We make well-survey equipment and sell it from a catalogue to drillers and small water utilities. They ask us for a borehole inspection camera on a hand cart with its own electric winch.

1. Volume is 120 carts a year. Factory cost, cable included, should stay under €3,500.
2. It must inspect flooded water wells to 500 m, and raise the camera at 10 m/min or faster from any depth.
3. The camera must enter 100 mm casings, so nothing on it may exceed 85 mm across. It must look down the hole and squarely at the wall, and see the whole way round within 15 s. In plastic-cased or open holes it must give a bearing. Customers take the recording away on a memory stick.
4. Use the cable we stock: 7.6 mm, six cores of 0.5 mm², 70 g/m, breaking at 250 kg. It must wind evenly without a hand on it.
5. Show depth in steps of 10 mm or finer, right to 0.5 m at full depth.
6. A snagged camera must not break the cable or tip the cart, on slopes up to 5 degrees.
7. If power fails, the load must stay put and be recoverable.
8. The cable must hang at least 350 mm ahead of the cart's feet, because wellheads have kerbs.
9. Two people move it. Limits: 950 mm wide, 1,800 mm high in use, 1,250 mm long in a van after ten minutes with hand tools, and 115 kg complete.
10. It works in rain, on concrete or on planks the crew carries, from a 220 V, 50 Hz generator, drawing at most 550 W.
11. We are a small metalworking shop. There is no money for moulds or press tools, and two fitters build in batches of ten.

---

**A load that is mostly cable**

At 500 m the cable alone weighs 500 × 0.07 = 35 kg. With a steel camera probe of about 6.6 kg, the winch holds 42 kg, or 410 N. The load is heaviest at the bottom, when little cable is left on the drum and the speed is also lowest.

I settle the drum first. A core of 220 mm and a winding width of 416 mm take 52 wraps at 8 mm pitch. Ten layers hold about 487 m and eleven about 550 m, so it is eleven, 392 mm across when full. I need 506 m, which leaves five wraps on the drum at full depth. On the first layer the cable runs at a radius of 113.8 mm, so the load asks 410 × 0.1138 = 47 N m.

A 400 W, 1,800 rpm DC motor gives 2.1 N m. Through a 50:1 worm reducer and a 2:1 chain, at 62% efficiency, that is 130 N m at 18 rpm. The cable moves at 12.9 m/min on the first layer and 21.7 on the last. Without the chain's 2:1 it would run at 26 to 43 m/min, faster than needed, and with 65 N m it would have little torque to spare. A spur gearmotor would waste less, but then only a brake would hold the load. The worm locks itself at rest, and the motor's 4 N m brake backs it up against a load of 47 / 100 = 0.47 N m at the motor. Both chain sprockets are keyed, so nothing can slip between worm and drum.

**Reaching over the kerb without falling into it**

A tripod over the well would remove any tipping, but it is one more thing to carry and set up. I prefer a boom on the cart. Its cable line hangs 356 mm ahead of the feet. With the cable down the hole the cart weighs about 90 kg, and I estimate its centre 515 mm behind the feet's front edge. It tips at 883 × 515 / 356 = 1,280 N. At 600 mm of overhang it would tip at about 760 N.

On 5 degrees the cable hangs 437 mm ahead of the feet and the centre lies about 465 mm behind, so the cart tips at 883 × 465 / 437 = 940 N. With feet that ended at the legs it would tip at 883 × 415 / 487 = 750 N, no more than the snag limit set below. So the feet reach 50 mm further forward. At the snag limit each carries at most (883 + 750) / 2 = 816 N, at worst at its front edge, 52 mm ahead of the leg. Its 8 mm plate then sees 100 MPa; 3 mm plate would fold.

The motor could pull 130 / 0.1138 = 1,140 N, enough to tip the cart on that slope. So the controller's current limit holds the drum to 85 N m, which is 750 N on the first layer. That is under a third of the cable's 2,450 N.

The chassis is welded from sawn S235 tube: 40 × 40 × 2 rear posts, 30 × 40 × 2 top rails, and 30 × 40 × 1.5 front legs raked at 17 degrees. Panels of 0.8 mm sheet brace the sides. The boom is 60 × 40 × 2 tube, welded into one crank, and comes off at four M10 bolts. Sleeves in the front beam keep those bolts from crushing it.

The axle runs under the bottom rails, in lugs welded to their inner sides. I estimate the centre of the complete cart 255 mm ahead of it. Tipping the cart onto its wheels, once they are blocked, then takes 1,295 × 255 / 968 = 340 N at the handle, or 170 N from each of two people. With the axle behind the rear posts, nearly under the handle, it would take 560 N. The price is that the feet carry only about a third of the weight until cable is paid out, and might slide on wet planks at 5 degrees. Two rubber wedges for the wheels must go with the cart; they aren't in the model yet.

**Eleven layers that must lie flat**

The drum stands about 1 m behind the measuring sheave. From a flange the cable would arrive some 12 degrees aslant and heap up, so it needs a level-wind. A second motor with its own control would do the job, but the cost aim rules it out. A diamond screw driven from the drum shaft does it mechanically. Its lead is 24 mm and it turns at 14/42 of the drum's speed, so the carriage moves 8 mm per drum turn, exactly one wrap. Seventeen turns give the 408 mm stroke. A friction limiter protects the screw if the carriage jams.

The wound cable squeezes the core and spreads the flanges, by my estimate with 2.6 MPa and 17 kN. The core's 5 mm wall then sees 2.6 × 110 / 5 = 57 MPa. I estimate 140 MPa in the 8 mm flanges beside their fixings. Welding would soften 6061-T6 below that, so the drum is screwed together. Six 16 mm stays tie the flanges, and a tube round the shaft props their middles. The cable's inner end leaves through the hollow 25 mm shaft to a slip ring.

Drum turns can't measure depth, since each layer pays out a different length. The sheave does it: one turn is 350 mm of cable, and a 500-pulse encoder resolves 0.7 mm. Its wide V groove keeps hold of cable that comes from the carriage about 22 degrees aslant.

**Looking sideways at 4.9 MPa**

The probe is turned from 304 stainless, 75 mm across. At the barrel's 65 mm seal bore, the water puts 2 × 4.9 × 37.5² / (37.5² − 32.5²) = 39 MPa round the wall.

One large window over camera and lamps would be simple. But 5 mm glass spanning 60 mm would bend at 1.2 × 4.9 × (30/5)² = 210 MPa, and the lamps would mirror into the lens. So each lens and each lamp gets its own 18 × 5 mm glass, at 1.2 × 4.9 × (8/5)² = 15 MPa. One camera looks down and one sideways, and the whole steel nose turns endlessly, so no post crosses the view.

The price is a rotating seal. Water pushes the 22 mm spindle in with 380 mm² × 4.9 = 1.9 kN, which a thrust bearing takes. A side knock of 2 kN, 95 mm from the bush, bends the spindle at about 185 MPa; a 20 mm spindle would reach 246 MPa and yield. As 304 yields at about 205 MPa and the knock is assumed, the spindle needs a stronger stainless steel. The pan motor's 0.5 N m becomes 0.5 × 57/18 × 0.9 = 1.4 N m. I estimate that seals and bearings ask 0.95 N m at full depth.

The probe needs about 11 W. At 12 V that is 0.9 A, and 34 ohms of cable would eat 31 V. I send 48 V instead: 0.29 A loses 10 V, and converters in the probe make 12 V.

**Making, fitting and mending it**

At 120 a year nothing justifies a mould. Tube is sawn, sheet is laser-cut and bent, and round parts are turned. Wheels, reducer, pillow blocks and the instrument case are bought. The case carries a 15 inch screen in its lid, sealed panel fittings and a USB socket. Its three leads to slip ring, encoder and motor unplug at the panel, and the motor lead is strapped to the near handle upright. A loose case could be pushed off its shelf by the open lid, so two thumb screws hold it there by steel angles on its sides. They are undone by hand, since the case travels separately.

The fitters weld and coat the frame, then fit wheels and gearmotor. The finished drum drops onto the top rails, followed by the drive chain, the level-wind, its chain and the guard. They draw the cable's end through core and shaft, clamp it from outside, wind on, and close the slip ring. Boom, handle, shelf and case follow. Slots in the pillow blocks' feet and under the reducer set the chains. To open the probe, its socket comes out before the cap is unscrewed.

**Against the needs**

- Cost: not costed; parts and work must be priced against €3,500 before release. One motor for drum and level-wind, bought units and the absence of tooling serve it.
- Depth of 500 m: the barrel and glasses hold by calculation, with 39 MPa against 304's 205 and 15 MPa against toughened glass's 120 or so; the whole probe is to be pressure-tested.
- Raising speed: 12.9 m/min at worst, enough if the load also starts from 500 m under the snag limit. That is to be tested, since the worm is less efficient from rest.
- Probe: met, 75 mm. A full turn takes 12.7 s at the motor's rated speed; at full depth that is to be tested, since the seals' drag is an estimate. Both views and the USB recording are provided. The compass bearing is to be tested near the pan motor.
- Cable: the stocked one is used. Even winding is to be tested over all eleven layers.
- Depth reading: steps of 0.7 mm, met; 0.5 m at full depth is missed if the acetal sheave warms by 10 K: it then reads 500 × 0.00011 × 10 = 0.55 m short. An aluminium one, 0.12 m out, must replace it. Then the depth is to be tested, since the cable stretches.
- Snag: cable safe at 750 N. The cart tips at 1,280 N on the level and at 940 N on 5 degrees. Met by calculation for a steady pull; the jerk from the running motor's inertia, hardest on a short cable, has to be worked out. The slope must be tested, since the centre of mass is an estimate.
- Power failure: met. With the brake released by hand, a cordless drill turns the worm's second end, but 500 m takes some 53,000 turns, nearly two hours at 500 rpm.
- Overhang: met as drawn, 356 mm. Half a degree of error in the boom shifts that by 5 mm, so a jig must hold its welds closer.
- Size: met, 857 mm over the axle ends, 1,600 mm with the lid open, and about 985 mm long with the boom off, from the drum's flanges to the feet. The ten minutes are to be tested.
- Mass: missed. The parts add up to about 132 kg, 35 kg of it cable. An aluminium chassis and boom might save most of the 17 kg, but would cost more and tip sooner. Will the buyer take 132 kg, with boom and case lifted separately?
- Supply: 1.9 A × 180 V = 342 W for the motor and 89 W for both supplies at full rating leave 120 W for losses. Met by calculation.
- Rain: sealed fittings and drained panels; to be tested. The winch motor and its brake have no protection class in the parts list yet, and need one for rain.
- Ground: in the worst snag each foot presses with 816 / (84 × 40) = 0.24 MPa; even softwood carries about 2 MPa. Grip on wet planks isn't shown: the wedges must be added and tried at 5 degrees.
- Shop: met, no moulds or press tools. The two fitters' hours for a batch of ten are still to be worked out.

One more weak spot needs a change. The chains are covered from above and outside but lie open toward the drum, so hands must stay out while it runs. A sheet plate must cover both chains on that side, down to the motor sprocket; its clearances to the drum, and to the carriage at the far end of its stroke, have to be worked out. The model below doesn't have this plate, and that holds up its release.

design.py (build123d, millimetres) builds the pieces and their assembly, and ends with product, the parts list, where each made piece names the folder of its shop programs. Its other words: bodies: what moves as one, the first standing still; joins: how the copies of a body hold; joints: a tree, each at 0 in the pose drawn; stops: copies that meet at the end of a range; couples: gears, screws, belts and cables; cables: drawn only; order: each copy with the way it comes from, and how far; show: about six seconds of the product at work; digs: goes into the ground; carries: the load of its use; yearly: how many are made in a year; spec: the ratings, loads, sizes and flows of such a product; drives: what moves each axis; tools: tool points with their payload; unit: two parts of one bought reducer or screw. Part 1 of 6:

FILE: design.py
"""Borehole inspection camera winch cart. X runs forward to the boom, Y across the cart, Z up."""

import math
from collections import namedtuple
from functools import cache

from build123d import *


UP, DOWN, FORE, AFT, FAR, NEAR = (0, 0, 1), (0, 0, -1), (1, 0, 0), (-1, 0, 0), (0, 1, 0), (0, -1, 0)
SIDES = (-1, 1)
STANDING, HANGING = (Align.CENTER, Align.CENTER, Align.MIN), (Align.CENTER, Align.CENTER, Align.MAX)
PITCH = {2: 0.4, 2.5: 0.45, 3: 0.5, 4: 0.7, 5: 0.8, 6: 1, 8: 1.25, 10: 1.5, 12: 1.75, 16: 1, 18: 1.5, 20: 1}
LEAD_IN = 0.5  # chamfer on bores and shaft ends
RUNNING_PLAY, SLIP_PLAY = 0.05, 0.02  # on the diameter
BEARING_PRESS, BUSH_PRESS = 0.01, 0.04  # m5 journals, r7 bushes

# A drilled hole: its mouth, its direction, and the diameter and depth of the hole or of its thread.
Drilled = namedtuple("Drilled", "at along d depth tapped blind sink", defaults=(False, False, 0))


def sin(angle):
    return math.sin(math.radians(angle))


def cos(angle):
    return math.cos(math.radians(angle))


def tan(angle):
    return math.tan(math.radians(angle))


def polar(radius, angle, about=(0, 0)):
    return (about[0] + radius * cos(angle), about[1] + radius * sin(angle))


def bolt_circle(diameter, count, first=0):
    return [polar(diameter / 2, first + 360 * k / count) for k in range(count)]


def corners(length, width, about=(0, 0)):
    return [(about[0] + i * length / 2, about[1] + j * width / 2) for i in SIDES for j in SIDES]


def radial(diameter, angle, z, *sizes, **more):
    """A hole drilled toward the axis of a round face."""
    return Drilled((*polar(diameter / 2, angle), z), (*polar(-1, angle), 0), *sizes, **more)


def crossing(a, angle_a, b, angle_b):
    """Where the line through a meets the line through b."""
    return polar(((b[0] - a[0]) * sin(angle_b) - (b[1] - a[1]) * cos(angle_b)) / sin(angle_b - angle_a), angle_a, a)


# ---------------------------------------------------------------- chassis
LENGTH, WIDTH, HEIGHT = 850, 630, 1600
TUBE_DEEP = 30
TUBE_WIDE = 40
TUBE_WALL = 1.5
HEAVY_WALL = 2
TUBE_CORNER = 3
RAIL_TOP = 565
RAKE = 17
SLOPE = 12
BED_Z = 214
RAIL_UNDER, SIDE_Y, INSIDE = RAIL_TOP - TUBE_DEEP, (WIDTH - TUBE_WIDE) / 2, WIDTH - 2 * TUBE_WIDE
POST_LENGTH = 365
POST_CAP, POST_CAP_SIDE = 4, 44
FOOT_LENGTH, FOOT_THICK, FOOT_REACH = 84, 8, 50  # they reach ahead of the legs, against tipping
PANEL_THICK, PANEL_INSET, WELD_GAP = 0.8, 3, 0.2
VENT_D = 5
LEG_AXIS, LEG_BACK = (LENGTH - TUBE_DEEP / 2 / cos(RAKE), 0), (LENGTH - TUBE_DEEP / cos(RAKE), 0)
LEG_FOOT = crossing(LEG_AXIS, 90 + RAKE, (0, FOOT_THICK), 0)
LEG_HEAD = crossing(LEG_AXIS, 90 + RAKE, (0, RAIL_TOP - TUBE_DEEP / 2), 0)
SILL_REAR = crossing((0, BED_Z + TUBE_DEEP / 2 / cos(SLOPE)), -SLOPE, (TUBE_WIDE, 0), 90)
SILL_FRONT = crossing(SILL_REAR, -SLOPE, LEG_BACK, 90 + RAKE)
CORNER_MITRE = (90 - RAKE) / 2
BEAM_HIGH, BEAM_DEEP, BEAM_UP = 100, 25, 368
BEAM_INSET = (TUBE_DEEP - BEAM_DEEP) / 2  # its walls land on the flat of the leg, for a fillet weld
BOOM_BOLTS = corners(50, 120)
SLEEVE_D, SLEEVE_BORE, WELD_CHAMFER = 18, 11, 1.5
CROSS_Z, CROSS_WIDE = 260, 20
BED_FROM = 401
BED_LENGTH = 150
BED_THICK = 3
BED_LIP = 34
BED_BEND = 3
BED_SLOT, BED_SLOT_WIDE = 25, 9
BED_WINDOW, BED_WINDOW_Y = (110, 340), -90
CLIP_UP, CLIP_ALONG, CLIP_PILOT = 230, 125, 3.3
STRAPS_Z, STRAP_TURN = (850, 690), 135
FRAME_EARTH_AT, TOOTHED_WASHER, LUG_EYE, LUG_REACH = (50, 88), 0.7, 1, 22  # the bed is left bare round the earth bolt
CUP_D = 108
CUP_WALL = 1.2
CUP_LENGTH = 230
CUP_AT = (780, 66)
CUP_LEAN = 10
CUP_FLOOR_THICK, CUP_DRAIN = 2, 12

# Sawn rectangular tube: section, wall, length on its axis and the mitre at each end.
Tube = namedtuple("Tube", "w h wall length start end", defaults=(0, 0))
TOP_RAIL = Tube(TUBE_DEEP, TUBE_WIDE, HEAVY_WALL, LEG_HEAD[0] - TUBE_WIDE, 0, -CORNER_MITRE)
LEG = Tube(TUBE_DEEP, TUBE_WIDE, TUBE_WALL, math.dist(LEG_FOOT, LEG_HEAD), -RAKE, CORNER_MITRE)
BOTTOM_RAIL = Tube(TUBE_DEEP, TUBE_WIDE, TUBE_WALL, math.dist(SILL_REAR, SILL_FRONT), SLOPE, SLOPE + RAKE)
REAR_POST = Tube(TUBE_WIDE, TUBE_WIDE, HEAVY_WALL, POST_LENGTH)
CROSS_MEMBER = Tube(TUBE_DEEP, CROSS_WIDE, TUBE_WALL, INSIDE)
FRONT_BEAM = Tube(BEAM_HIGH, BEAM_DEEP, HEAVY_WALL, INSIDE)
VENT_HOLES = [Drilled((TUBE_DEEP / 2, 0, INSIDE / 2), AFT, VENT_D, 2 * HEAVY_WALL)]
POST_HOLES = [Drilled((0, TUBE_WIDE / 2, CLIP_UP), NEAR, CLIP_PILOT, 2 * HEAVY_WALL)]
CROSS_MEMBER_HOLES = [Drilled((-TUBE_DEEP / 2, 0, CLIP_ALONG), FORE, CLIP_PILOT, 2 * HEAVY_WALL), *VENT_HOLES]
LEG_HOLES = [Drilled((-TUBE_DEEP / 2, 0, 12), FORE, VENT_D, 2 * HEAVY_WALL)]
BOTTOM_RAIL_HOLES = [Drilled((TUBE_DEEP / 2, 0, BOTTOM_RAIL.length - 12), AFT, VENT_D, 2 * HEAVY_WALL)]
FRONT_BEAM_HOLES = [Drilled((x, BEAM_DEEP / 2, INSIDE / 2 + y), NEAR, SLEEVE_D + WELD_GAP, BEAM_DEEP) for x, y in BOOM_BOLTS]
FRONT_BEAM_HOLES += [Drilled((BEAM_HIGH / 2, 0, INSIDE / 2), AFT, VENT_D, 2 * HEAVY_WALL)]

# ---------------------------------------------------------------- wheels, 3.50-6
TYRE_D = 340
TYRE_WIDE = 92
RIM_D = 170
WHEEL_HUB = 70
WHEEL_BORE = 20
AXLE_X = 100
AXLE_Z = TYRE_D / 2
AXLE_D = 25
AXLE_WALL = 2
AXLE_LENGTH = 640
LUG_THICK = 6
LUG_R = 22
LUG_HALF = 40
LUG_LAP = 10  # above the bottom rail's axis
STUB_PLUG = 40
STUB_COLLAR_D = 30
STUB_COLLAR = 13
STUB_THREAD = 16
STUB_PITCH = 2
STUB_END = 25
STUB_JOURNAL = WHEEL_HUB + 0.5
WHEEL_Y = AXLE_LENGTH / 2 + STUB_COLLAR + STUB_JOURNAL / 2

# ---------------------------------------------------------------- pillow blocks, UCP205 and UCP203
Pillow = namedtuple("Pillow", "bore centre length bolts bolt foot outside ring inboard outboard")
UCP205 = Pillow(25, 36.5, 140, 105, 12, 15, 70, 35, 14.3, 19.8)
UCP203 = Pillow(17, 30.2, 127, 95, 10, 14, 62, 27, 12.7, 18.3)
PILLOW_WIDE, PILLOW_SET = 38, 15
DRUM_PAD, SCREW_PAD = 20, 10
DRUM_PAD_LENGTH, SCREW_PAD_LENGTH = 52, 36  # one under each foot
DRUM_PAD_AT = (UCP205.length - DRUM_PAD_LENGTH) / 2

# ---------------------------------------------------------------- drum
DRUM_X, DRUM_Y, DRUM_Z = 195, -14, RAIL_TOP + DRUM_PAD + UCP205.centre
# Wound in from full depth the cable presses on the core with 2.6 MPa and spreads the flanges with up to 17 kN. The drum is screwed together,
# so it keeps its temper and yields at 240 MPa. Each of six stays takes 4.1 kN, and a prop between the flanges' middles 8 kN; the flanges bend at
# 100 MPa, and at 140 beside a stay.
FLANGE_D, FLANGE_THICK = 560, 8
CABLE_D = 7.6
WRAP = 8
WRAPS = 52
COIL_D = 392
DEPTH = 500_000  # the cable is 6 m longer, for the way to the probe, five dead wraps and its anchored end
DRUM_WIDE = WRAP * WRAPS
CORE_D, CORE_WALL = 220, 5  # 57 MPa round it; with its ends held round by the stays it buckles at 7 MPa
STAY_D, STAY_THREAD, STAY_TAPPED, STAY_ANGLES = 16, 8, 20, range(0, 360, 60)
STAYS = [polar(CORE_D / 2 - CORE_WALL - STAY_D / 2, angle) for angle in STAY_ANGLES]
CORE_SCREW_AT, SUNK_UNDER = 35, 0.4  # countersunk heads lie under a round face
ROUND_SINK = 2.24 * 4 + 2 * SUNK_UNDER
CORE_SCREWS_Z = (CORE_SCREW_AT, DRUM_WIDE - CORE_SCREW_AT)
STAY_HOLES = [Drilled((0, 0, z), way, STAY_THREAD, STAY_TAPPED, True, True) for z, way in ((0, UP), (DRUM_WIDE, DOWN))]
STAY_HOLES += [Drilled((STAY_D / 2, 0, z), AFT, 4, STAY_D, True) for z in CORE_SCREWS_Z]
PROP_D, PROP_WALL = 50, 2
AIR_CIRCLE, AIR_HOLE = 160, 9
DRAIN_D = 8  # flush with the inside of the core
HUB_D = 100
HUB_THICK = 6
HUB_BOSS_D = 45
HUB_BOSS = 10
HUB_PILOT = 14
HUB_SCREWS = bolt_circle(80, 6)
CLINCH_HOLE = 8.7
SHAFT_D, SHAFT_FROM, SHAFT_TO = UCP205.bore, -335, 315
SHAFT_BORE, WIRE_BORE, WIRE_BORE_DEEP, WIRE_Y = 11, 12, 90, -201
WIRE_SLOT, WIRE_SLOT_WIDE = 26, 8  # inside the drum
SHAFT_PACKING_AT = 80
KEY_WIDE = 8  # DIN 6885 for a 25 shaft
KEY_HIGH = 7
KEY_LENGTH, LONG_KEY = 28, 56
KEY_SEAT = 4
KEYWAY_TOP = 15.8
FLANGE_OUT = DRUM_WIDE / 2 + FLANGE_THICK
SPROCKET_FROM, SPROCKET_LENGTH = DRUM_Y + FLANGE_OUT + HUB_THICK + HUB_BOSS, 30
SPROCKET_HUB_D = 80
MOTOR_SPROCKET_LENGTH, SPROCKET_SET = 28, 18
NEAR_KEY_Y, LONG_KEY_Y = DRUM_Y - FLANGE_OUT - HUB_THICK - HUB_BOSS + KEY_LENGTH / 2, SPROCKET_FROM + SPROCKET_LENGTH - LONG_KEY / 2 - LEAD_IN
KEYSEATS = [(NEAR_KEY_Y, KEY_LENGTH), (LONG_KEY_Y, LONG_KEY)]
TAKE_OFF_TO = 280
TAKE_OFF_SET = 6
TAKE_OFF_LENGTH, TAKE_OFF_HUB_D, TAKE_OFF_NECK_D = 21, 38, 32
TAKE_OFF_HOLES = [Drilled((TAKE_OFF_HUB_D / 2, 0, TAKE_OFF_SET), AFT, 6, 8, True)]
SHAFT_FLAT = 1
SHAFT_FLAT_LONG = 10
# The cable's dead end dives through a notch in the core's near end, runs along the flange under the anchor, and curls into the hollow shaft.
DEAD_END_BEND, SHAFT_BEND = 66, 30
NOTCH_ANGLE, NOTCH_LONG, NOTCH_DEEP = 18, 64, 10
CORE_HOLES = [radial(CORE_D, a - NOTCH_ANGLE, z, 4.5, CORE_WALL + 1, sink=ROUND_SINK) for a in STAY_ANGLES for z in CORE_SCREWS_Z]
PROP_HOLES = [Drilled((-PROP_D / 2, 0, SHAFT_BEND), FORE, 20, 3 * PROP_WALL)]
ANCHOR_ALONG = 18
ANCHOR_LENGTH = 36
ANCHOR_WIDE = 40
ANCHOR_THICK = 12
ANCHOR_PITCH = 22
ANCHOR_GROOVE = 6.5
ANCHOR_HOLES = [Drilled((s * ANCHOR_PITCH / 2, 0, 0), UP, 6, ANCHOR_THICK, True) for s in SIDES]
ANCHOR_SCREWS = [(ANCHOR_ALONG, s * ANCHOR_PITCH / 2 - DEAD_END_BEND) for s in SIDES]
ANCHOR_FLANGE_HOLES = [Drilled((x, y, FLANGE_THICK), DOWN, 6.6, FLANGE_THICK, sink=13.4) for x, y in ANCHOR_SCREWS]
HUB_HOLES = [Drilled((x, y, HUB_THICK), DOWN, 6.6, HUB_THICK) for x, y in HUB_SCREWS]
HUB_HOLES += [Drilled((0, HUB_BOSS_D / 2, HUB_THICK + HUB_BOSS / 2), NEAR, 6, 12, True)]
ROTOR_SET = 5
SHAFT_HOLES = [Drilled((SHAFT_D / 2, 0, ROTOR_SET), AFT, 5, 8, True)]

# ---------------------------------------------------------------- drum slip ring
RING_PLATE_D = 78
RING_PLATE_THICK = 10
RING_PLATE_BORE, RING_PLATE_RECESS_D, RING_PLATE_RECESS = 29, 46, 2  # the recess clears the bearing's inner ring
LIP_SEAL_D, LIP_SEAL_WIDE = 35, 5
RING_PLATE_PITCH = 50
RING_PLATE_SLOT = (12, 7)  # the plate follows the shaft when the chain is set
RING_PLATE_DROP = UCP205.centre + DRUM_PAD / 2
RING_PLATE_SCREWS = [(s * RING_PLATE_PITCH / 2, -RING_PLATE_DROP) for s in SIDES]
COVER_D = 52
COVER_BORE, COVER_BORE_DEEP, COVER_MOUTH = 44, 52, 36  # 4 mm clear of the stator, which follows the shaft
COVER_LENGTH = 85
COVER_LID, COVER_LID_SCREWS = 2, bolt_circle(44, 3, 60)
COVER_FLANGE_D = 74
COVER_FLANGE = 8
COVER_SCREWS = bolt_circle(63, 4, 45)
SLIP_RING_D, SLIP_RING_LENGTH = 36, 35
SLIP_RING_GAP = 2
STATOR_END = SLIP_RING_GAP + SLIP_RING_LENGTH - SHAFT_FROM - WIDTH / 2 - RING_PLATE_THICK
STATOR_FORK, STATOR_FORK_GAP = 16, 5.4
TORQUE_PIN_AT = 58
COVER_FLAT, COVER_FLAT_FROM = 24, 53
COVER_SOCKET = 74
SOCKET_LEAN = 135
COVER_DRAIN_D, COVER_DRAIN_AT, COVER_DRAIN_ANGLE = 3, 14, 270 - SOCKET_LEAN  # at its lowest line
RING_PLATE_HOLES = [Drilled((x, y, RING_PLATE_THICK), DOWN, 4, RING_PLATE_THICK, True) for x, y in bolt_circle(63, 4)]
COVER_HOLES = [Drilled((x, y, 0), UP, 4.5, COVER_FLANGE) for x, y in COVER_SCREWS]
COVER_HOLES += [Drilled((x, y, COVER_LENGTH), DOWN, 3, 7, True, True) for x, y in COVER_LID_SCREWS]
COVER_HOLES += [Drilled((COVER_FLAT, 0, COVER_SOCKET), AFT, 16, 10, True), Drilled((COVER_FLAT, 0, TORQUE_PIN_AT), AFT, 5, 7, True)]
COVER_HOLES += [radial(COVER_D, COVER_DRAIN_ANGLE, COVER_DRAIN_AT, COVER_DRAIN_D, 5)]
DRUM_PAD_HOLES = [Drilled((UCP205.bolts / 2 - DRUM_PAD_AT, 0, DRUM_PAD), DOWN, UCP205.bolt, DRUM_PAD, True),
                  Drilled((RING_PLATE_PITCH / 2 - DRUM_PAD_AT, -TUBE_WIDE / 2, DRUM_PAD / 2), FAR, 6, 12, True, True)]
SCREW_PAD_HOLES = [Drilled((0, 0, SCREW_PAD), DOWN, UCP203.bolt, SCREW_PAD, True)]

# ---------------------------------------------------------------- drive: size 50 worm reducer, ISO 606 chains
Chain = namedtuple("Chain", "pitch roller inner outer plate tooth")
CHAIN_08B, CHAIN_06B = Chain(12.7, 8.5, 7.8, 14.6, 11.8, 7.2), Chain(9.525, 6.35, 5.8, 11, 8.2, 5.2)
MOTOR_TEETH, DRUM_TEETH, WORM_RATIO = 15, 30, 50
TAKE_OFF_TEETH, SCREW_TEETH = 14, 42
REDUCER_ALONG = 476
REDUCER_Y = 148
REDUCER_AXIS = 60
WORM_CENTRES = 50
WORM_TAIL, WORM_HEXAGON, WORM_SHROUD = 62, 10, 20
REDUCER_FLANGE = 80
REDUCER_FOOT = 7
REDUCER_BOLTS, MOTOR_SCREWS = corners(80, 70), bolt_circle(100, 4, 45)  # NMRV050 foot, IEC 80 B14 face
MOTOR_D = 120
MOTOR_LENGTH = 280
MOTOR_CAP = 126
MOTOR_CAP_LENGTH = 70
BRAKE_RELEASE = 8
MOTOR_SHAFT = 19
DRIVE_CHAIN_Y = SPROCKET_FROM + CHAIN_08B.tooth / 2
MOTOR_SPROCKET_TO = DRIVE_CHAIN_Y + CHAIN_08B.tooth / 2
WIND_CHAIN_Y = TAKE_OFF_TO - TAKE_OFF_LENGTH + CHAIN_06B.tooth / 2
GUARD_R = 73
GUARD_THICK = 1
GUARD_SKIRT = 42
GUARD_BEND = 1
GUARD_NARROW = 26
GUARD_WIDE = 62
GUARD_STEP = 150
GUARD_SLOT = 50
GUARD_PAD_LENGTH = 150
GUARD_PAD_WIDE = 20
GUARD_PAD_THICK = 8
GUARD_PITCH = 120
GUARD_TAB = 34
GUARD_Y = INSIDE / 2 - 3
GUARD_DROP = DRUM_Z - RAIL_TOP - GUARD_PAD_THICK
GUARD_PAD_HOLES = [Drilled((s * GUARD_PITCH / 2, 0, GUARD_PAD_THICK), DOWN, 6, GUARD_PAD_THICK, True) for s in SIDES]

# ---------------------------------------------------------------- level-wind
SCREW_X = 583
SCREW_Z = RAIL_TOP + SCREW_PAD + UCP203.centre
SCREW_BUSH_BORE = 22
SCREW_D = SCREW_BUSH_BORE - 0.3  # so that its bushes only keep the carriage upright, and the rod alone takes the tilt
SCREW_HALF = 316
GUARD_SPAN = SCREW_X - DRUM_X
SCREW_LEAD = 24
SCREW_TURNS = 17
GROOVE_WIDE = 5
GROOVE_DEEP = 3.5
GROOVE_FROM = -228
STROKE = SCREW_LEAD * SCREW_TURNS
RETURN_CUT_BACK, RETURN_WIDE, RETURN_FLOOR = 2.5, 3, 6.5
RETURNS = [GROOVE_FROM + STROKE / 2 + s * ((STROKE - GROOVE_WIDE + RETURN_WIDE) / 2 - RETURN_CUT_BACK) for s in SIDES]
TOP_RAIL_HOLES = [Drilled((-TUBE_DEEP / 2, 0, SCREW_X + s * UCP203.bolts / 2 - TUBE_WIDE), FORE, UCP203.bolt + 2, 2 * HEAVY_WALL) for s in SIDES] + VENT_HOLES
SCREW_NEAR, SCREW_FAR = -SIDE_Y + UCP203.inboard, 212
LIMITER_NUT, LIMITER_SET = 12, 26
ROD_D = 18
ROD_AHEAD = 30
ROD_FLAT = 3
ROD_FLAT_LONG = 22
ROD_LENGTH = INSIDE - 4
ROD_SCREW_Y = 263
ROD_LUG_LENGTH = 52
ROD_LUG_WIDE = 30
ROD_LUG_THICK = 6
ROD_LUG_EDGE = 10
ROD_DROP = SCREW_Z - (RAIL_UNDER - ROD_LUG_THICK - ROD_D / 2 + ROD_FLAT)
ROD_HOLES = [Drilled((s * ROD_SCREW_Y, 0, ROD_D / 2 - ROD_FLAT), DOWN, 7, ROD_D - 2 * ROD_FLAT) for s in SIDES]
ROD_LUG_HOLES = [Drilled((0, 0, 0), UP, 6, ROD_LUG_THICK, True)]
CARRIAGE_Y = 78
BLOCK_WIDE = 40
BLOCK_BACK = 24
BLOCK_FRONT = 50
BLOCK_TOP = 90
BLOCK_BOTTOM = 102
BLOCK_CORNER = 9
SCREW_BUSH_D, SCREW_BUSH_LENGTH = 28, 10
ROD_BUSH_D, ROD_BUSH_LENGTH = 22, 18
ROD_SLEEVE_D, ROD_SLEEVE_LENGTH = 28, 90  # 30 N m from the cable at a flange give 420 N, 1.3 MPa, on each bush
GREASE_THREAD = 6
PAWL_D = 16
PAWL_GAP = 0.3
BLADE_LONG = 13
BLADE_THICK = 4.3
BLADE_TIP = 2.5
BLADE_R = 8
PAWL_FROM, PAWL_TO, BLADE_FROM = SCREW_D / 2 + PAWL_GAP, BLOCK_FRONT - PAWL_GAP, 6
HELIX_ANGLE = math.degrees(math.atan(SCREW_LEAD / math.pi / (SCREW_D - GROOVE_DEEP)))
CAP_LENGTH = 44
CAP_WIDE = 26
CAP_THICK = 3
CAP_PITCH = 30
WIPER_SIDE, WIPER_THICK, WIPER_SCREWS = 42, 3, corners(28, 28)
HEAD_AHEAD, HEAD_UP, HEAD_THICK = BLOCK_FRONT / 2, 151, 12
HEAD_ARM = 115
HEAD_ARM_TOP = -30
HEAD_ARM_UNDER = -50
HEAD_CROWN = 62
HEAD_CROWN_TOP = 46
HEAD_STEM = -105
HEAD_SCREWS = [(s * 12, -89) for s in SIDES]
ROLLER_D = 56
ROLLER_PIN = 20
ROLLER_BORE = 10.2
ROLLER_PLAY = 0.4
ROLLER_PITCH_R = 29
ROLLER_SPREAD = 43
CABLE_GROOVE = 4
SIDE_ROLLER_D = 42
SIDE_ROLLER_PIN = 50
SIDE_ROLLER_BORE = 12.2
SIDE_ROLLER_X = 95
SIDE_ROLLER_GAP = 9
SIDE_ROLLER_Y = (SIDE_ROLLER_D + SIDE_ROLLER_GAP) / 2
ROLLERS = [(-ROLLER_SPREAD, ROLLER_PITCH_R), (0, -ROLLER_PITCH_R), (ROLLER_SPREAD, ROLLER_PITCH_R)]
CABLE_Y = CARRIAGE_Y + (BLOCK_WIDE - ROLLER_PIN) / 2
BRIDGE_LENGTH, BRIDGE_WIDE, BRIDGE_THICK = 76, 40, 16
BRIDGE_SCREWS = [((ROLLER_PIN + HEAD_THICK) / 2, s * 12) for s in SIDES]
BRIDGE_HOLES = [Drilled((s * SIDE_ROLLER_Y, 0, BRIDGE_THICK), DOWN, 10, BRIDGE_THICK, True) for s in SIDES]
BRIDGE_HOLES += [Drilled((x, y, BRIDGE_THICK), DOWN, 5.5, BRIDGE_THICK, sink=11.2) for x, y in BRIDGE_SCREWS]
HEAD_HOLES = [Drilled((x, y, HEAD_THICK), DOWN, 8, HEAD_THICK, True) for x, y in ROLLERS + HEAD_SCREWS]
HEAD_HOLES += [Drilled((s * SIDE_ROLLER_X + x, HEAD_ARM_TOP, HEAD_THICK / 2), NEAR, 5, 10, True, True) for s in SIDES for _, x in BRIDGE_SCREWS]
BUSH_SEATS = [((0, 0), SCREW_BUSH_D), ((ROD_AHEAD, -ROD_DROP), ROD_SLEEVE_D)]
BLOCK_NEAR_HOLES = [Drilled((x, y, BLOCK_WIDE / 2), DOWN, 4, 9, True, True) for x, y in WIPER_SCREWS]
BLOCK_NEAR_HOLES += [Drilled((HEAD_AHEAD + x, HEAD_UP + y, BLOCK_WIDE / 2), DOWN, 9, BLOCK_WIDE) for x, y in HEAD_SCREWS]
BLOCK_FAR_HOLES = [Drilled((x, y, -BLOCK_WIDE / 2), UP, 4, 9, True, True) for x, y in WIPER_SCREWS]
BLOCK_FRONT_HOLES = [Drilled((BLOCK_FRONT, s * CAP_PITCH / 2, 0), AFT, 4, 9, True, True) for s in SIDES]
BLOCK_BACK_HOLES = [Drilled((-BLOCK_BACK, 0, 0), FORE, GREASE_THREAD, 11, True)]

# ---------------------------------------------------------------- boom
KNEE_AT = (778, 544)
BOOM_RISE = 39
BOOM_LEAN = 14
ARM_DEEP = 60
ARM_REACH = 493
BOOM_FOOT_HIGH = 90
BOOM_FOOT_WIDE = 156
BOOM_FOOT_THICK = 8
BOOM_FOOT_TONGUE, TONGUE_WIDE = 100, 52
BOOM_ROOT = crossing(KNEE_AT, 90 - BOOM_LEAN, polar(BOOM_FOOT_THICK - BEAM_INSET, RAKE, (LENGTH, 0)), 90 + RAKE)
KNEE_MITRE = (90 - BOOM_LEAN - BOOM_RISE) / 2
BOOM_POST = Tube(ARM_DEEP, TUBE_WIDE, HEAVY_WALL, math.dist(BOOM_ROOT, KNEE_AT), 90 - BOOM_LEAN - RAKE, KNEE_MITRE)
BOOM_ARM = Tube(ARM_DEEP, TUBE_WIDE, HEAVY_WALL, ARM_REACH, -KNEE_MITRE)
FORK_GAP = 92
CHEEK_THICK = 4
FORK_WEB_THICK = 4
FORK_UNDER = 34
FORK_OVER = 36
CHEEK_R = 58
SHEAVE_AT = (579, 44)
SHEAVE_D = 130
SHEAVE_WIDE = 88
SHEAVE_ROUND = 350
SHEAVE_R = SHEAVE_ROUND / 2 / math.pi
SHEAVE_BORE = 16
SHEAVE_RECESS_D = 77
SHEAVE_HUB = 68
SHEAVE_KEY, SHEAVE_KEY_LENGTH, SHEAVE_KEY_SEAT, SHEAVE_KEYWAY_TOP = 5, 25, 3, 10.3  # DIN 6885 for a 16 shaft
SHEAVE_KEY_AT = 14
SHEAVE_VEE = 16
SHEAVE_THROAT = 105
KEEPER_R = 75
KEEPER_ANGLE = 32
KEEPER_D = 10
KEEPER_LENGTH = 100
KEEPER_THREAD = 8
EAR_R = 22
HOUSING_D, HOUSING_THICK, HOUSING_LIP_D = 74, 11, 23
HOUSING_CIRCLE, HOUSING_FIRST = 60, 26
HOUSING_HOLES = [Drilled((x, y, 0), UP, 5, HOUSING_THICK, True) for x, y in bolt_circle(HOUSING_CIRCLE, 3)]
Ball = namedtuple("Ball", "bore outside wide split")
B6001 = Ball(12, 28, 8, 17.1)
SHEAVE_SHOULDER = FORK_GAP / 2 - HOUSING_THICK
ENCODER_SHAFT = 6
SHEAVE_TAIL = 68
CHEEK_SLOT = 9
BELL_D = 46
BELL_BORE = 38
BELL_LENGTH = 42
BELL_WALL = 4
ENCODER_D = 38
ENCODER_LENGTH = 60
ENCODER_PILOT = 20
ENCODER_SCREWS = bolt_circle(30, 3)
COUPLING_D = 16
COUPLING_FROM = 9
COUPLING_LENGTH = 25
COUPLING_SETS = (4, 21)
BELL_HOLES = [Drilled((x, y, 0), UP, 5.5, BELL_WALL) for x, y in bolt_circle(HOUSING_CIRCLE, 3)]
BELL_HOLES += [Drilled((x, y, BELL_LENGTH), DOWN, 3.4, BELL_WALL) for x, y in ENCODER_SCREWS]
BELL_HOLES += [Drilled((-BELL_D / 2, 0, COUPLING_FROM + z), FORE, 6, 6) for z in COUPLING_SETS]

# ---------------------------------------------------------------- handle and shelf
HANDLE_D = 32
HANDLE_WALL = 1.5
HANDLE_FROM = 530
HANDLE_STRAIGHT = 535
HANDLE_BEND_R = 80
HANDLE_BEND = 35
HANDLE_END = 52
SOCKET_D = 40
SOCKET_BORE = 32.4
SOCKET_HIGH = 66
SOCKET_PLUG_D = 35.5
SOCKET_PLUG = 20
KNOB_UP = 48
KNOB_BOSS_D, KNOB_BOSS, KNOB_SCREW = 14, 12, 45
KNOB_Z = RAIL_TOP + POST_CAP + KNOB_UP
HANDLE_X = TUBE_WIDE / 2 + (SOCKET_BORE - HANDLE_D) / 2
SOCKET_HOLES = [Drilled((-SOCKET_D / 2, 0, KNOB_UP), FORE, KNOB_BOSS_D + WELD_GAP, 7)]
UPRIGHT_HOLES = [Drilled((-HANDLE_D / 2, 0, KNOB_Z - HANDLE_FROM), FORE, 9, 4)]  # the knob's screw passes through and clamps the other wall
BAR_D = 25
BAR_WALL = 1.2
BAR_Z = 900
BAR_COPE = 5
GRIP_ALONG = 26
BAR_LENGTH = 2 * (SIDE_Y - HANDLE_D / 2 + BAR_COPE)
BAR_COPES = [Drilled((s * SIDE_Y, 0, BAR_D / 2 + 1), DOWN, HANDLE_D, BAR_D + 2) for s in SIDES]
STRIP_WIDE = 40
STRIP_LENGTH = 190
STRIP_THICK = 4
STRIP_PITCH = 24
STRIP_HOLES = 7
STRIP_FIRST = 20
STRIP_HOLE_D = 9
STRIP_Y, STRIP_FROM = SIDE_Y - (HANDLE_D + STRIP_WIDE) / 2, BAR_Z + BAR_D / 2
SHELF_Z = 1105
SHELF_WINDOW = (260, 440, 30)  # length, width and corner
SHELF_FROM = 40
SHELF_LENGTH = 368
SHELF_WIDE = 606
SHELF_THICK = 1.2
SHELF_LIP = 18
SHELF_BEND = 1.2
SHELF_ARM = Tube(20, 20, 1.5, 356)
HANGER_HIGH, HANGER_WIDE, HANGER_THICK = 90, 30, 10
HANGER_Z = SHELF_Z - SHELF_THICK - HANGER_HIGH / 2
HANGER_BOLTS_Z = [STRIP_FROM + STRIP_FIRST + STRIP_PITCH * (STRIP_HOLES - k) for k in (1, 3)]
HANGER_HOLES = [Drilled((z - HANGER_Z, 0, HANGER_THICK), DOWN, STRIP_HOLE_D, HANGER_THICK) for z in HANGER_BOLTS_Z]

# ---------------------------------------------------------------- control case
CASE_X = 235
CASE_LENGTH = 376
CASE_WIDE = 540
CASE_HIGH = 110
CASE_CORNER = 32
CASE_WALL = 4
CASE_RIM = 6
LID_HIGH, LID_OPEN, HINGE_BACK = 45, 112, CASE_LENGTH / 2 + 12
SHELF_PADS, SHELF_PAD = corners(320, 480), 3
CASE_Z = SHELF_Z + SHELF_PAD
# An angle on each side of the case stands on the shelf, and a thumb screw holds it there.
ANGLE_LENGTH, ANGLE_SIDE, ANGLE_THICK = 60, 30, 3
ANGLE_SCREWS, ANGLE_SCREW_UP, THUMB_OUT = [(s * 18, 0) for s in SIDES], 20, 17
ANGLE_HOLES = [Drilled((x, ANGLE_THICK, ANGLE_SCREW_UP), NEAR, 4.5, ANGLE_THICK) for x, _ in ANGLE_SCREWS]
ANGLE_HOLES += [Drilled((0, THUMB_OUT, ANGLE_THICK), DOWN, 7, ANGLE_THICK)]
CASE_WALL_HOLES = [Drilled((x, s * CASE_WIDE / 2, ANGLE_SCREW_UP - SHELF_PAD), (0, -s, 0), 4.5, CASE_WALL) for s in SIDES for x, _ in ANGLE_SCREWS]
SHELF_HOLES = [Drilled((CASE_X - SHELF_FROM, s * (CASE_WIDE / 2 + THUMB_OUT), 0), DOWN, 7, SHELF_THICK) for s in SIDES]
CASE_RIB = (HEIGHT - CASE_Z - CASE_HIGH) / sin(LID_OPEN) - HINGE_BACK - CASE_LENGTH / 2
RIBS_Y = (135, 192, 212, 232)
LATCH_Y = 163.5
LATCH_WIDE = 49
CARRY_HALF = 110
CARRY_Z = 72
FACE_LENGTH = CASE_LENGTH - 2 * CASE_WALL - 4
FACE_WIDE = CASE_WIDE - 2 * CASE_WALL - 4
FACE_THICK = 2
FACE_CORNER = 26
DESK_Z, LID_RECESS = CASE_HIGH - 8, 14
LID_LEDGE = LID_RECESS + FACE_THICK
FACE_SCREWS = corners(344, 470) + [(s * 172, 0) for s in SIDES]
FACE_SCREWS += corners(344, 236) + corners(120, 508)  # those that only press the gaskets
GASKET_INSET, GASKET_WIDE, GASKET_HIGH, GASKET_GROOVE, GASKET_GROOVE_DEEP = 10, 3, 3, 4.5, 2
WEEP_SLOT, LID_WEEPS_Y = (12, 2), (-200, 200)  # level with the panels' ledges, in both sides of the case and the hinge side of the lid
SEALING_WASHER = 0.8
SCREEN_HIGH, SCREEN_WIDE, SCREEN_AT = 229, 305, (12, -42)
MONITOR_STUDS = corners(200, 344)
MONITOR_FACE, WINDOW_THICK, WINDOW_TAPE = (SCREEN_HIGH + 24, SCREEN_WIDE + 21), 2, 1
LID_GROMMET_AT, GROMMET_HOLE, MONITOR_LEAD = (-150, 50), 14, 5
KEYBOARD_AT = (-20, -20)
KEYBOARD_DEEP = 135
KEYBOARD_WIDE = 378
KEYBOARD_LEAD = 20
KEYBOARD_TAPE = 1
PROBE_SOCKET_AT = (-152, -170)
DEPTH_SOCKET_AT = (-152, -95)
MOTOR_SOCKET_AT = (-150, 195)
ELBOW_AT = (-150, -18)
BUTTONS_AT = [(-95 + 32 * k, 228) for k in range(5)]
DIALS_AT, SELECTOR_AT, STOP_AT = [(130, 197), (130, 90)], (130, 145), (80, 228)
START_AT, USB_AT = (80, 190), (135, -200)
INLET_AT, INLET_CUT, INLET_PITCH = (-138, 115), (28, 48), 40
SMALL_FITTINGS, LARGE_FITTINGS = [PROBE_SOCKET_AT, DEPTH_SOCKET_AT, ELBOW_AT, SELECTOR_AT, STOP_AT, START_AT, *BUTTONS_AT], [MOTOR_SOCKET_AT, USB_AT, *DIALS_AT]
INLET_SCREWS = [(INLET_AT[0] + s * INLET_PITCH / 2, INLET_AT[1]) for s in SIDES]
TRAY_LENGTH = 284
TRAY_WIDE = 400
TRAY_Z = 16
TRAY_SCREWS = corners(268, 384)
# Bought modules on the tray: length, width, height, place, and where one of the two opposite M3 holes lies.
Module = namedtuple("Module", "length wide high at screw")
MOTOR_DRIVE, RECORDER = Module(110, 122, 45, (70, 125), (43, 49)), Module(90, 120, 25, (70, -135), (33, 48))
SUPPLY_12V, SUPPLY_48V = Module(99, 82, 30, (-65, 135), (27.5, 0)), Module(99, 82, 30, (-65, 15), (27.5, 0))
CONTACTOR = Module(68, 34, 35, (85, 10), (30, 0))
BOARD_THICK, STANDOFF_D, STANDOFF_HIGH = 1.6, 4.2, 8
CONTROL_BOARD, CONTROL_BOARD_AT, CONTROL_BOARD_SCREWS = (90, 70), (-70, -130), corners(80, 60)
CONTROL_PLUGS = {"supply": (-24, 27), "panel": (12, 27), "depth": (-22, -27), "probe": (-2, -27), "recorder": (20, -27), "drive": (39, 12)}
EARTH_AT, PANEL_EARTH_AT = (-130, 70), (-105, 160)

# ---------------------------------------------------------------- probe, heights from its lower end
PROBE_D, PROBE_Z = 75, 150
BEZEL_TOP = 7
NOSE_SHOULDER = 62
WAIST_D = 60
NOSE_TOP = 82
BULKHEAD_FROM, BULKHEAD_SHOULDER = 83, 88
BULKHEAD_TOP = 104
KNURL_FROM, KNURL_GROOVE, KNURL_GROOVE_DEEP = 232, 2, 0.5
BARREL_TOP = 262
CAP_TOP = 270
CONE_TOP = 298
NECK_TOP = 318
COUPLING_TOP = 336
NUT_TOP, STEM_TOP, TAIL_TOP = 356, 478, 555
JOINT_THREAD = 68  # M68 x 1.5
FINE_PITCH = 1.5
JOINT_THREAD_LONG = 12
RELIEF = 3
SEAL_BORE = 65
SPIGOT_LONG = 23
SOCKET_DEEP = 24
SEAL_CORD = 2.65
SEAL_GROOVE = 3.6  # ISO 3601 groove
SEAL_DEEP = 2.1
SEAL_FROM = 17
BARREL_BORE = 64
CAP_BORE = 54
CAP_ROOM_TOP, CAP_ROOM_BEVEL = 286, 8
CAP_WAY = 12
# The nose is one piece of steel and turns as a whole, with its bezel. Its sizes hold with the side camera looking along X.
NOSE_TURN = 120
NOSE_GROOVE_AT, NOSE_GROOVE, NOSE_GROOVE_DEEP = 30, 4, 1
NOSE_BORE, NOSE_FLOOR = 38, 18
NOSE_SOCKET_D, NOSE_SEAT, NOSE_SCREW_Z = 46, 72, 75.5
NOSE_SCREW_ANGLES = range(45, 360, 90)
NOSE_FLAT, NOSE_FLAT_FROM, NOSE_FLAT_TO = 28, 19, 65  # it runs out at 45 degrees, so that nothing hooks a casing
# Each lens and each lamp has a glass of its own, so that no lamp is mirrored into a lens. A glass floats in its O-ring and bears only the
# water, with 16 MPa at 500 m.
GLASS_D, GLASS_THICK, FOIL_THICK = 18, 5, 0.1
GLASS_SEAT_D, GLASS_SEAT = 18.2, 5.2
PORT_CORD, PORT_REBATE_D, PORT_REBATE = 1.8, 20.8, 2.4
PORT_D, PORT_MOUTH, LENS_PORT_DEEP, LAMP_PORT_DEEP = 14, 16, 11, 8.6
LAMP_BOARD_D, LAMP_LEAD_AT, LAMP_PADS = 13.5, 3.9, 3.6
WELL_D, WELL_AT, WELL_DEEP = 7, 3.3, 15  # the lamp's leads pass here
DOWN_LAMP_R, DOWN_LAMP_ANGLES = 22.5, range(45, 360, 90)
SIDE_VIEW_Z, SIDE_LAMP_Y, SIDE_LAMP_Z = 52, 11.5, 32.5
# A port: its mouth, the way in, and the way from its middle to the lamp's leads.
Port = namedtuple("Port", "at along leads")
LENS_PORTS = [Port((0, 0, BEZEL_TOP), UP, FORE), Port((NOSE_FLAT, 0, SIDE_VIEW_Z), AFT, UP)]
LAMP_PORTS = [Port((*polar(DOWN_LAMP_R, a), BEZEL_TOP), UP, (*polar(-1, a), 0)) for a in DOWN_LAMP_ANGLES]
LAMP_PORTS += [Port((NOSE_FLAT, s * SIDE_LAMP_Y, SIDE_LAMP_Z), AFT, (0, -s, 0)) for s in SIDES]
PORTS = LENS_PORTS + LAMP_PORTS
PORT_STEPS = [Drilled(port.at, port.along, d, deep) for port in PORTS
              for d, deep in ((PORT_D, LENS_PORT_DEEP if port in LENS_PORTS else LAMP_PORT_DEEP), (GLASS_SEAT_D, GLASS_SEAT), (PORT_REBATE_D, PORT_REBATE))]
WELLS = [Drilled(tuple(Vector(port.at) + Vector(port.leads) * WELL_AT), port.along, WELL_D, WELL_DEEP) for port in LAMP_PORTS]
PORT_COVER_THICK, PORT_COVER_HALF = 2, [(22, 19.5), (22, 44), (10, 64)]
PORT_COVER_SCREWS = [(-14.5, 47.5), (14.5, 47.5), (0, 23.5)]
BEZEL_WEB, BEZEL_BORE = 3, 62
BEZEL_SCREWS = bolt_circle(48, 4)
BEZEL_NOTCH = 10
BEZEL_NOTCH_DEEP = 3
BEZEL_HOLES = [Drilled((x, y, BEZEL_TOP - BEZEL_WEB), UP, 4.5, BEZEL_WEB) for x, y in BEZEL_SCREWS]
BEZEL_HOLES += [Drilled((*port.at[:2], BEZEL_TOP - BEZEL_WEB), UP, PORT_MOUTH, BEZEL_WEB) for port in LAMP_PORTS if port.along == UP]
NOSE_HOLES = [Drilled((x, y, BEZEL_TOP), UP, 4, 6, True, True) for x, y in BEZEL_SCREWS]
NOSE_HOLES += [Drilled((NOSE_FLAT, y, z), AFT, 3, 5, True, True) for y, z in PORT_COVER_SCREWS]
WAIST_HOLES = [radial(WAIST_D, a, NOSE_SCREW_Z, 4.5, 8, sink=ROUND_SINK) for a in NOSE_SCREW_ANGLES]
NECK_D = 42
COUPLING_THREAD = 30
NUT_D = 36
NUT_GRIP_D = 41
NUT_GRIP = 14
NUT_FLATS = 38
STEM_D = 25
TAIL_D = 14
TAIL_TIP_D, TAIL_TIP = 16, 12
TAIL_COLLAR_D = 21
TAIL_COLLAR = 12
TAIL_FLATS = 19
PLUG_D = 22
PLUG_LONG = 30
# A key enters a slot in the cap 10 before the cable head seats, and takes the nut's drag. The O-rings pass the slot in a wider mouth.
PLUG_KEY, PLUG_KEY_LENGTH, PLUG_KEY_SEAT, PLUG_KEY_AT = 5, 10, 2.5, COUPLING_TOP - 5.5
KEY_SLOT, KEY_SLOT_DEEP, CAP_MOUTH_D, CAP_MOUTH = 5.1, 11, 23.2, 12
COLLAR_D = 28
COLLAR = 5
INSERT_D = 13
INSERT_LONG = 14
SOCKET_INSERT, SOCKET_PEG_AT = 10, 8.5
CIRCLIP_THICK, CIRCLIP_GROOVE, CIRCLIP_GROOVE_D = 1, 1.1, 23  # DIN 472 for a 22 bore
CIRCLIP_Z = COUPLING_TOP - PLUG_LONG - 1 - CIRCLIP_THICK
SOCKET_FLOOR = CIRCLIP_Z - SOCKET_INSERT
LEAD_PLUG_D, LEAD_PLUG_LONG = 10, 12
CAP_HOLES = [Drilled((SOCKET_PEG_AT, 0, SOCKET_FLOOR), DOWN, 3, 4)]
STEM_BORE = 9
PLUG_CORD = 2
PLUG_GROOVE = 2.7
PLUG_GROOVE_DEEP = 1.55
PLUG_SEALS = (4, 11)
GLAND_THREAD = 18
GLAND_LONG, GLAND_RING = 21, 18
GLAND_PLAY, BRAID = 0.3, 0.2
GLAND_BORE = 16
GLAND_CORD, GLAND_SEAL_FROM, GLAND_GROOVE, GLAND_GROOVE_D = 1.5, 3, 2, 13.7
ANCHOR_CUP = 20
# The packing is squeezed by 15% between the cable's jacket and its room, which it fills to 82%.
PACKING_BORE, PACKING_D, PACKING_LONG = 7, 12.8, 7
PACKING_ROOM_D, PACKING_ROOM = 12.5, 10
TAIL_BORE, TAIL_MOUTH, TAIL_FLARE = 8.5, 14, 12
CONE_D = 13
CONE_TIP_D = 8
CONE_LONG = 16
CONE_BORE = 5
GLAND_FROM = STEM_TOP - GLAND_LONG - GLAND_RING
CUP_FROM = GLAND_FROM - ANCHOR_CUP
BULKHEAD_FACE = BULKHEAD_TOP + SPIGOT_LONG
# The spindle runs in a long dry bush behind two rotary seals. A side knock of 2 kN on the bezel bends it with 180 MPa.
JOURNAL_D, PAN_BUSH_D, PAN_BUSH_FROM, PAN_BUSH_LENGTH = 22, 25, 95, 30
ROTARY_SEALS, ROTARY_GROOVE, ROTARY_GROOVE_D, ROTARY_BORE = (85.5, 90), 2.2, 26.9, 22.2  # ISO 7425-2 grooves
ROTARY_RING_D, ROTARY_RING = 24, 2.1
# At 500 m the water pushes the spindle in with 1.9 kN; that and a landing go through a thrust bearing and its cap into the bulkhead.
B51101 = Ball(12, 26, 9, 6)
THRUST_FROM, THRUST_PLAY = 126, 0.5
THRUST_CAP_D, THRUST_CAP_TOP, THRUST_PILOT_D, THRUST_PILOT = 44, 140, 30, 1.5
THRUST_SCREWS = bolt_circle(37, 4, 60)
PAN_FLOAT = 0.2
PAN_MODULE = 0.6
GEAR_TEETH = 57
PINION_TEETH = 18
GEAR_FACE = 6
GEAR_HUB_D = 20
GEAR_HUB = 7
PINION_HUB_D = 9
PINION_HUB = 6
BACKLASH = 0.08
CENTRE_ALLOWANCE = 0.1
PAN_CENTRES = PAN_MODULE * (GEAR_TEETH + PINION_TEETH) / 2 + CENTRE_ALLOWANCE
PAN_MOTOR_D = 16
PAN_MOTOR_LENGTH = 65
PAN_MOTOR_SHAFT, PAN_MOTOR_FLAT = 3, 0.5
PAN_MOTOR_PILOT = 5
PAN_MOTOR_PITCH = 11
DECK_POST = 30
DECK_D = 61
DECK_THICK = 2
DECK_BEND = 2
SPINE_X = -16
SPINE_WIDE = 34
SPINE_HIGH = 112
DECK_Z = BULKHEAD_FACE + DECK_POST
DECK_POSTS = [polar(26, s * a) for s in SIDES for a in (45, 100)]
CAPSULE_SCREWS = bolt_circle(18, 3)
PROBE_BOARD, PROBE_BOARD_UP, PROBE_BOARD_SCREWS = (102, 46), 61, corners(92, 22)
PROBE_PLUGS = {"cable": (38, 0), "head": (-36, 0), "motor": (-10, -18), "index": (-28, -18)}
SPINDLE_BORE = 7
SPINDLE_FROM, NOSE_SEAL_FROM = 64, 66
SPINDLE_WAY, SPINDLE_WAY_DEEP = 30, 8
SPINDLE_FLAT = 0.5
GEAR_FROM = THRUST_CAP_TOP + PAN_FLOAT
GEAR_TOP = GEAR_FROM + GEAR_HUB + GEAR_FACE
E_CLIP_D, E_CLIP_THICK, E_CLIP_GROOVE_D, E_CLIP_GROOVE = 20, 1.2, 10, 1.25  # DIN 6799 size 10
SPINDLE_TOP = 156.5
# Once a turn a pin in the gear passes a sensor in the deck: from there the head's angle is counted and added to the compass.
INDEX_R, INDEX_PIN_D, INDEX_PIN, INDEX_GAP = 13.5, 3, 8, 0.5
INDEX_PIN_SEAT = 2.98  # reamed under size, so that an m6 pin is always tight
INDEX_SENSOR_D, INDEX_SENSOR, INDEX_SENSOR_AT = 4, 25, polar(14.5, 22)

CARRIER_D, CARRIER_FLATS, CARRIER_FROM = 36, 23, 30
CARRIER_WAY, CARRIER_WAY_DEEP = 8, 3
CARRIER_SCREWS, CARRIER_SEAT_D, CARRIER_SEAT = bolt_circle(27, 2, 90), 6, 10
CAMERA_D = 19
CAMERA_LONG = 22
LENS_D = 12
LENS_LONG = 6
DOWN_VIEW_Z = NOSE_FLOOR + 0.6
DOWN_SET_ANGLE, DOWN_SET_Z, SIDE_SET_X = 62, 35, 6
BULKHEAD_HOLES = [Drilled((x, y, BULKHEAD_FACE), DOWN, 3, 7, True, True) for x, y in DECK_POSTS]
BULKHEAD_HOLES += [Drilled((x, y, BULKHEAD_FACE), DOWN, 4, 9, True, True) for x, y in THRUST_SCREWS]
THRUST_CAP_HOLES = [Drilled((x, y, THRUST_CAP_TOP), DOWN, 4.5, THRUST_CAP_TOP - BULKHEAD_FACE) for x, y in THRUST_SCREWS]
SPINDLE_HOLES = [Drilled((x, y, SPINDLE_FROM), UP, 3, 7, True, True) for x, y in CARRIER_SCREWS]
SPINDLE_HOLES += [radial(NOSE_SOCKET_D, a, NOSE_SCREW_Z, 4, 7, True, True) for a in NOSE_SCREW_ANGLES]
INDEX_PIN_HOLES = [Drilled((INDEX_R, 0, GEAR_HUB + GEAR_FACE), DOWN, INDEX_PIN_SEAT, GEAR_FACE)]
GEAR_BORE = B51101.bore
GEAR_SET, GEAR_SET_FLAT, PINION_SET = 3.5, 5, 3
GEAR_HOLES = [Drilled((-GEAR_HUB_D / 2, 0, GEAR_SET), FORE, 4, 6, True)]
PINION_HOLES = [Drilled((PINION_HUB_D / 2, 0, PINION_SET), AFT, 2.5, PINION_HUB_D, True)]
DECK_HOLES = [Drilled((x, y, 0), UP, 2, DECK_THICK, True) for x, y in CAPSULE_SCREWS]
DECK_HOLES += [Drilled((PAN_CENTRES, 0, 0), UP, PAN_MOTOR_PILOT + RUNNING_PLAY, DECK_THICK), Drilled((*INDEX_SENSOR_AT, 0), UP, INDEX_SENSOR_D + 0.1, DECK_THICK)]
CARRIER_HOLES = [Drilled((x, y, SPINDLE_FROM), DOWN, 3.4, SPINDLE_FROM - CARRIER_FROM - CARRIER_SEAT) for x, y in CARRIER_SCREWS]
CARRIER_SET_HOLES = [radial(CARRIER_D, DOWN_SET_ANGLE, DOWN_SET_Z, 3, 10, True), Drilled((SIDE_SET_X, CARRIER_D / 2, SIDE_VIEW_Z), NEAR, 3, 10, True)]


# ================================================================ shared features
def facing(at, way, x=None):
    """A place whose Z points along way."""
    return Location(Plane(origin=at, z_dir=way, x_dir=x))


def half_section(*points):
    """The (radius, height) outline of a round piece."""
    with BuildSketch(Plane.XZ) as section:
        Polygon(*points, align=None)
    return section.sketch


def rod(d, start, end, mode=Mode.ADD):
    with Locations((0, 0, (start + end) / 2)):
        Cylinder(d / 2, abs(end - start), mode=mode)


def hexagon(flats, z=0):
    with BuildSketch(Plane.XY.offset(z)) as outline:
        RegularPolygon(flats / 2, 6, major_radius=False)
    return outline.sketch


def pierce(points, d):
    with Locations(*points):
        Circle(d / 2, mode=Mode.SUBTRACT)


def drill(holes):
    """Cuts the holes; a blind thread has three more pitches of core hole and the drill's point under it."""
    for hole in holes:
        r, end = hole.d / 2, hole.depth
        mouth = [(hole.sink / 2, 0), (r, hole.sink / 2 - r)] if hole.sink else [(r, 0)]
        floor = [(0, end)]
        if hole.blind:
            core, deep = r - PITCH[hole.d] / 2, end + 3 * PITCH[hole.d]
            floor = [(core, end), (core, deep), (0, deep + core / tan(59))]
        section = facing(hole.at, hole.along) * half_section((0, 0), *mouth, (r, end), *floor)
        revolve(section, Axis(hole.at, hole.along), mode=Mode.SUBTRACT)


def seat_bore(at, along, d, depth):
    return Drilled(at, along, d, depth, sink=d + 2 * LEAD_IN)


def box_tube(tube, holes=()):
    with BuildPart() as part:
        with BuildSketch(Plane.XY.offset(-tube.w)):
            RectangleRounded(tube.w, tube.h, TUBE_CORNER)
            RectangleRounded(tube.w - 2 * tube.wall, tube.h - 2 * tube.wall, TUBE_CORNER - tube.wall, mode=Mode.SUBTRACT)
        extrude(amount=tube.length + 2 * tube.w)
        split(bisect_by=Plane((0, 0, 0), z_dir=(-sin(tube.start), 0, cos(tube.start))))
        split(bisect_by=Plane((0, 0, tube.length), z_dir=(sin(tube.end), 0, -cos(tube.end))))
        drill(holes)
    return part.part


def ring(outside, bore, length, holes=(), edge=0):
    with BuildPart() as part:
        rod(outside, 0, length)
        rod(bore, 0, length, Mode.SUBTRACT)
        if edge:
            chamfer(part.edges().filter_by(GeomType.CIRCLE), edge)
        drill(holes)
    return part.part


def flat_bar(length, wide, thick, holes=()):
    with BuildPart() as part:
        Box(length, wide, thick, align=STANDING)
        drill(holes)
    return part.part


def plate(outline, thick, holes=()):
    with BuildPart() as part:
        extrude(outline, thick, dir=UP)
        drill(holes)
    return part.part


def bent_lip(plane, radius, thick, high):
    """Section of a square bend and its lip. The sheet ends at the plane's origin; it runs on along X and turns toward Y."""
    outer = radius + thick
    with BuildSketch(plane) as section:
        with Locations((0, outer)):
            Circle(outer)
            Circle(radius, mode=Mode.SUBTRACT)
        Rectangle(outer, outer, align=Align.MIN, mode=Mode.INTERSECT)
        with Locations((radius, outer)):
            Rectangle(thick, high - outer, align=Align.MIN)
    return section.sketch


def fold(at, outward, toward, length, radius, thick, high):
    plane = Plane(at, x_dir=outward, z_dir=Vector(outward).cross(Vector(toward)))
    extrude(bent_lip(plane, radius, thick, high), length / 2, both=True)


def keyway(start, end, wide=KEY_WIDE, top=KEYWAY_TOP):
    with Locations((top / 2, 0, (start + end) / 2)):
        Box(top, wide, end - start, mode=Mode.SUBTRACT)


def spanner_flats(across, start, end):
    with Locations(*[(s * across, 0, (start + end) / 2) for s in SIDES]):
        Box(across, 2 * across, end - start, mode=Mode.SUBTRACT)


# ================================================================ chassis
def make_top_rail():
    return box_tube(TOP_RAIL, TOP_RAIL_HOLES)


def make_leg():
    return box_tube(LEG, LEG_HOLES)


def make_bottom_rail():
    return box_tube(BOTTOM_RAIL, BOTTOM_RAIL_HOLES)


def make_rear_post():
    return box_tube(REAR_POST, POST_HOLES)


def make_post_cap():
    with BuildSketch() as outline:
        RectangleRounded(POST_CAP_SIDE, POST_CAP_SIDE, TUBE_CORNER)
        pierce([(0, 0)], SOCKET_PLUG_D + WELD_GAP)
    return plate(outline.sketch, POST_CAP)


def make_cross_member():
    return box_tube(CROSS_MEMBER, CROSS_MEMBER_HOLES)


def make_front_beam():
    return box_tube(FRONT_BEAM, FRONT_BEAM_HOLES)


def make_beam_sleeve():
    """Keeps the boom's bolts from crushing the beam. Its welds lie in the chamfers and are dressed flush."""
    with BuildPart() as part:
        rod(SLEEVE_D, 0, BEAM_DEEP)
        chamfer(part.edges().filter_by(GeomType.CIRCLE), WELD_CHAMFER)
        Hole(SLEEVE_BORE / 2)
    return part.part


def make_foot():
    with BuildSketch() as outline:
        RectangleRounded(FOOT_LENGTH, TUBE_WIDE, TUBE_CORNER)
    return plate(outline.sketch, FOOT_THICK)


def make_side_panel():
    sill = (TUBE_WIDE, SILL_REAR[1] + TUBE_DEEP / 2 / cos(SLOPE))
    top = (TUBE_WIDE, RAIL_UNDER)
    with BuildSketch() as outline:
        Polygon(top, sill, crossing(sill, -SLOPE, LEG_BACK, 90 + RAKE), crossing(top, 0, LEG_BACK, 90 + RAKE), align=None)
    return plate(outline.sketch, PANEL_THICK)


def motor_bed_floor():
    with BuildSketch() as outline:
        Rectangle(BED_LENGTH - 2 * (BED_BEND + BED_THICK), WIDTH - 2 * TUBE_CORNER)
        with Locations((REDUCER_ALONG - BED_FROM - BED_LENGTH / 2, REDUCER_Y)), Locations(*REDUCER_BOLTS):
            SlotOverall(BED_SLOT, BED_SLOT_WIDE, mode=Mode.SUBTRACT)  # the slots tension the drive chain
        with Locations((0, BED_WINDOW_Y)):
            RectangleRounded(*BED_WINDOW, 20, mode=Mode.SUBTRACT)
        pierce([FRAME_EARTH_AT], 6.6)
    return outline.sketch
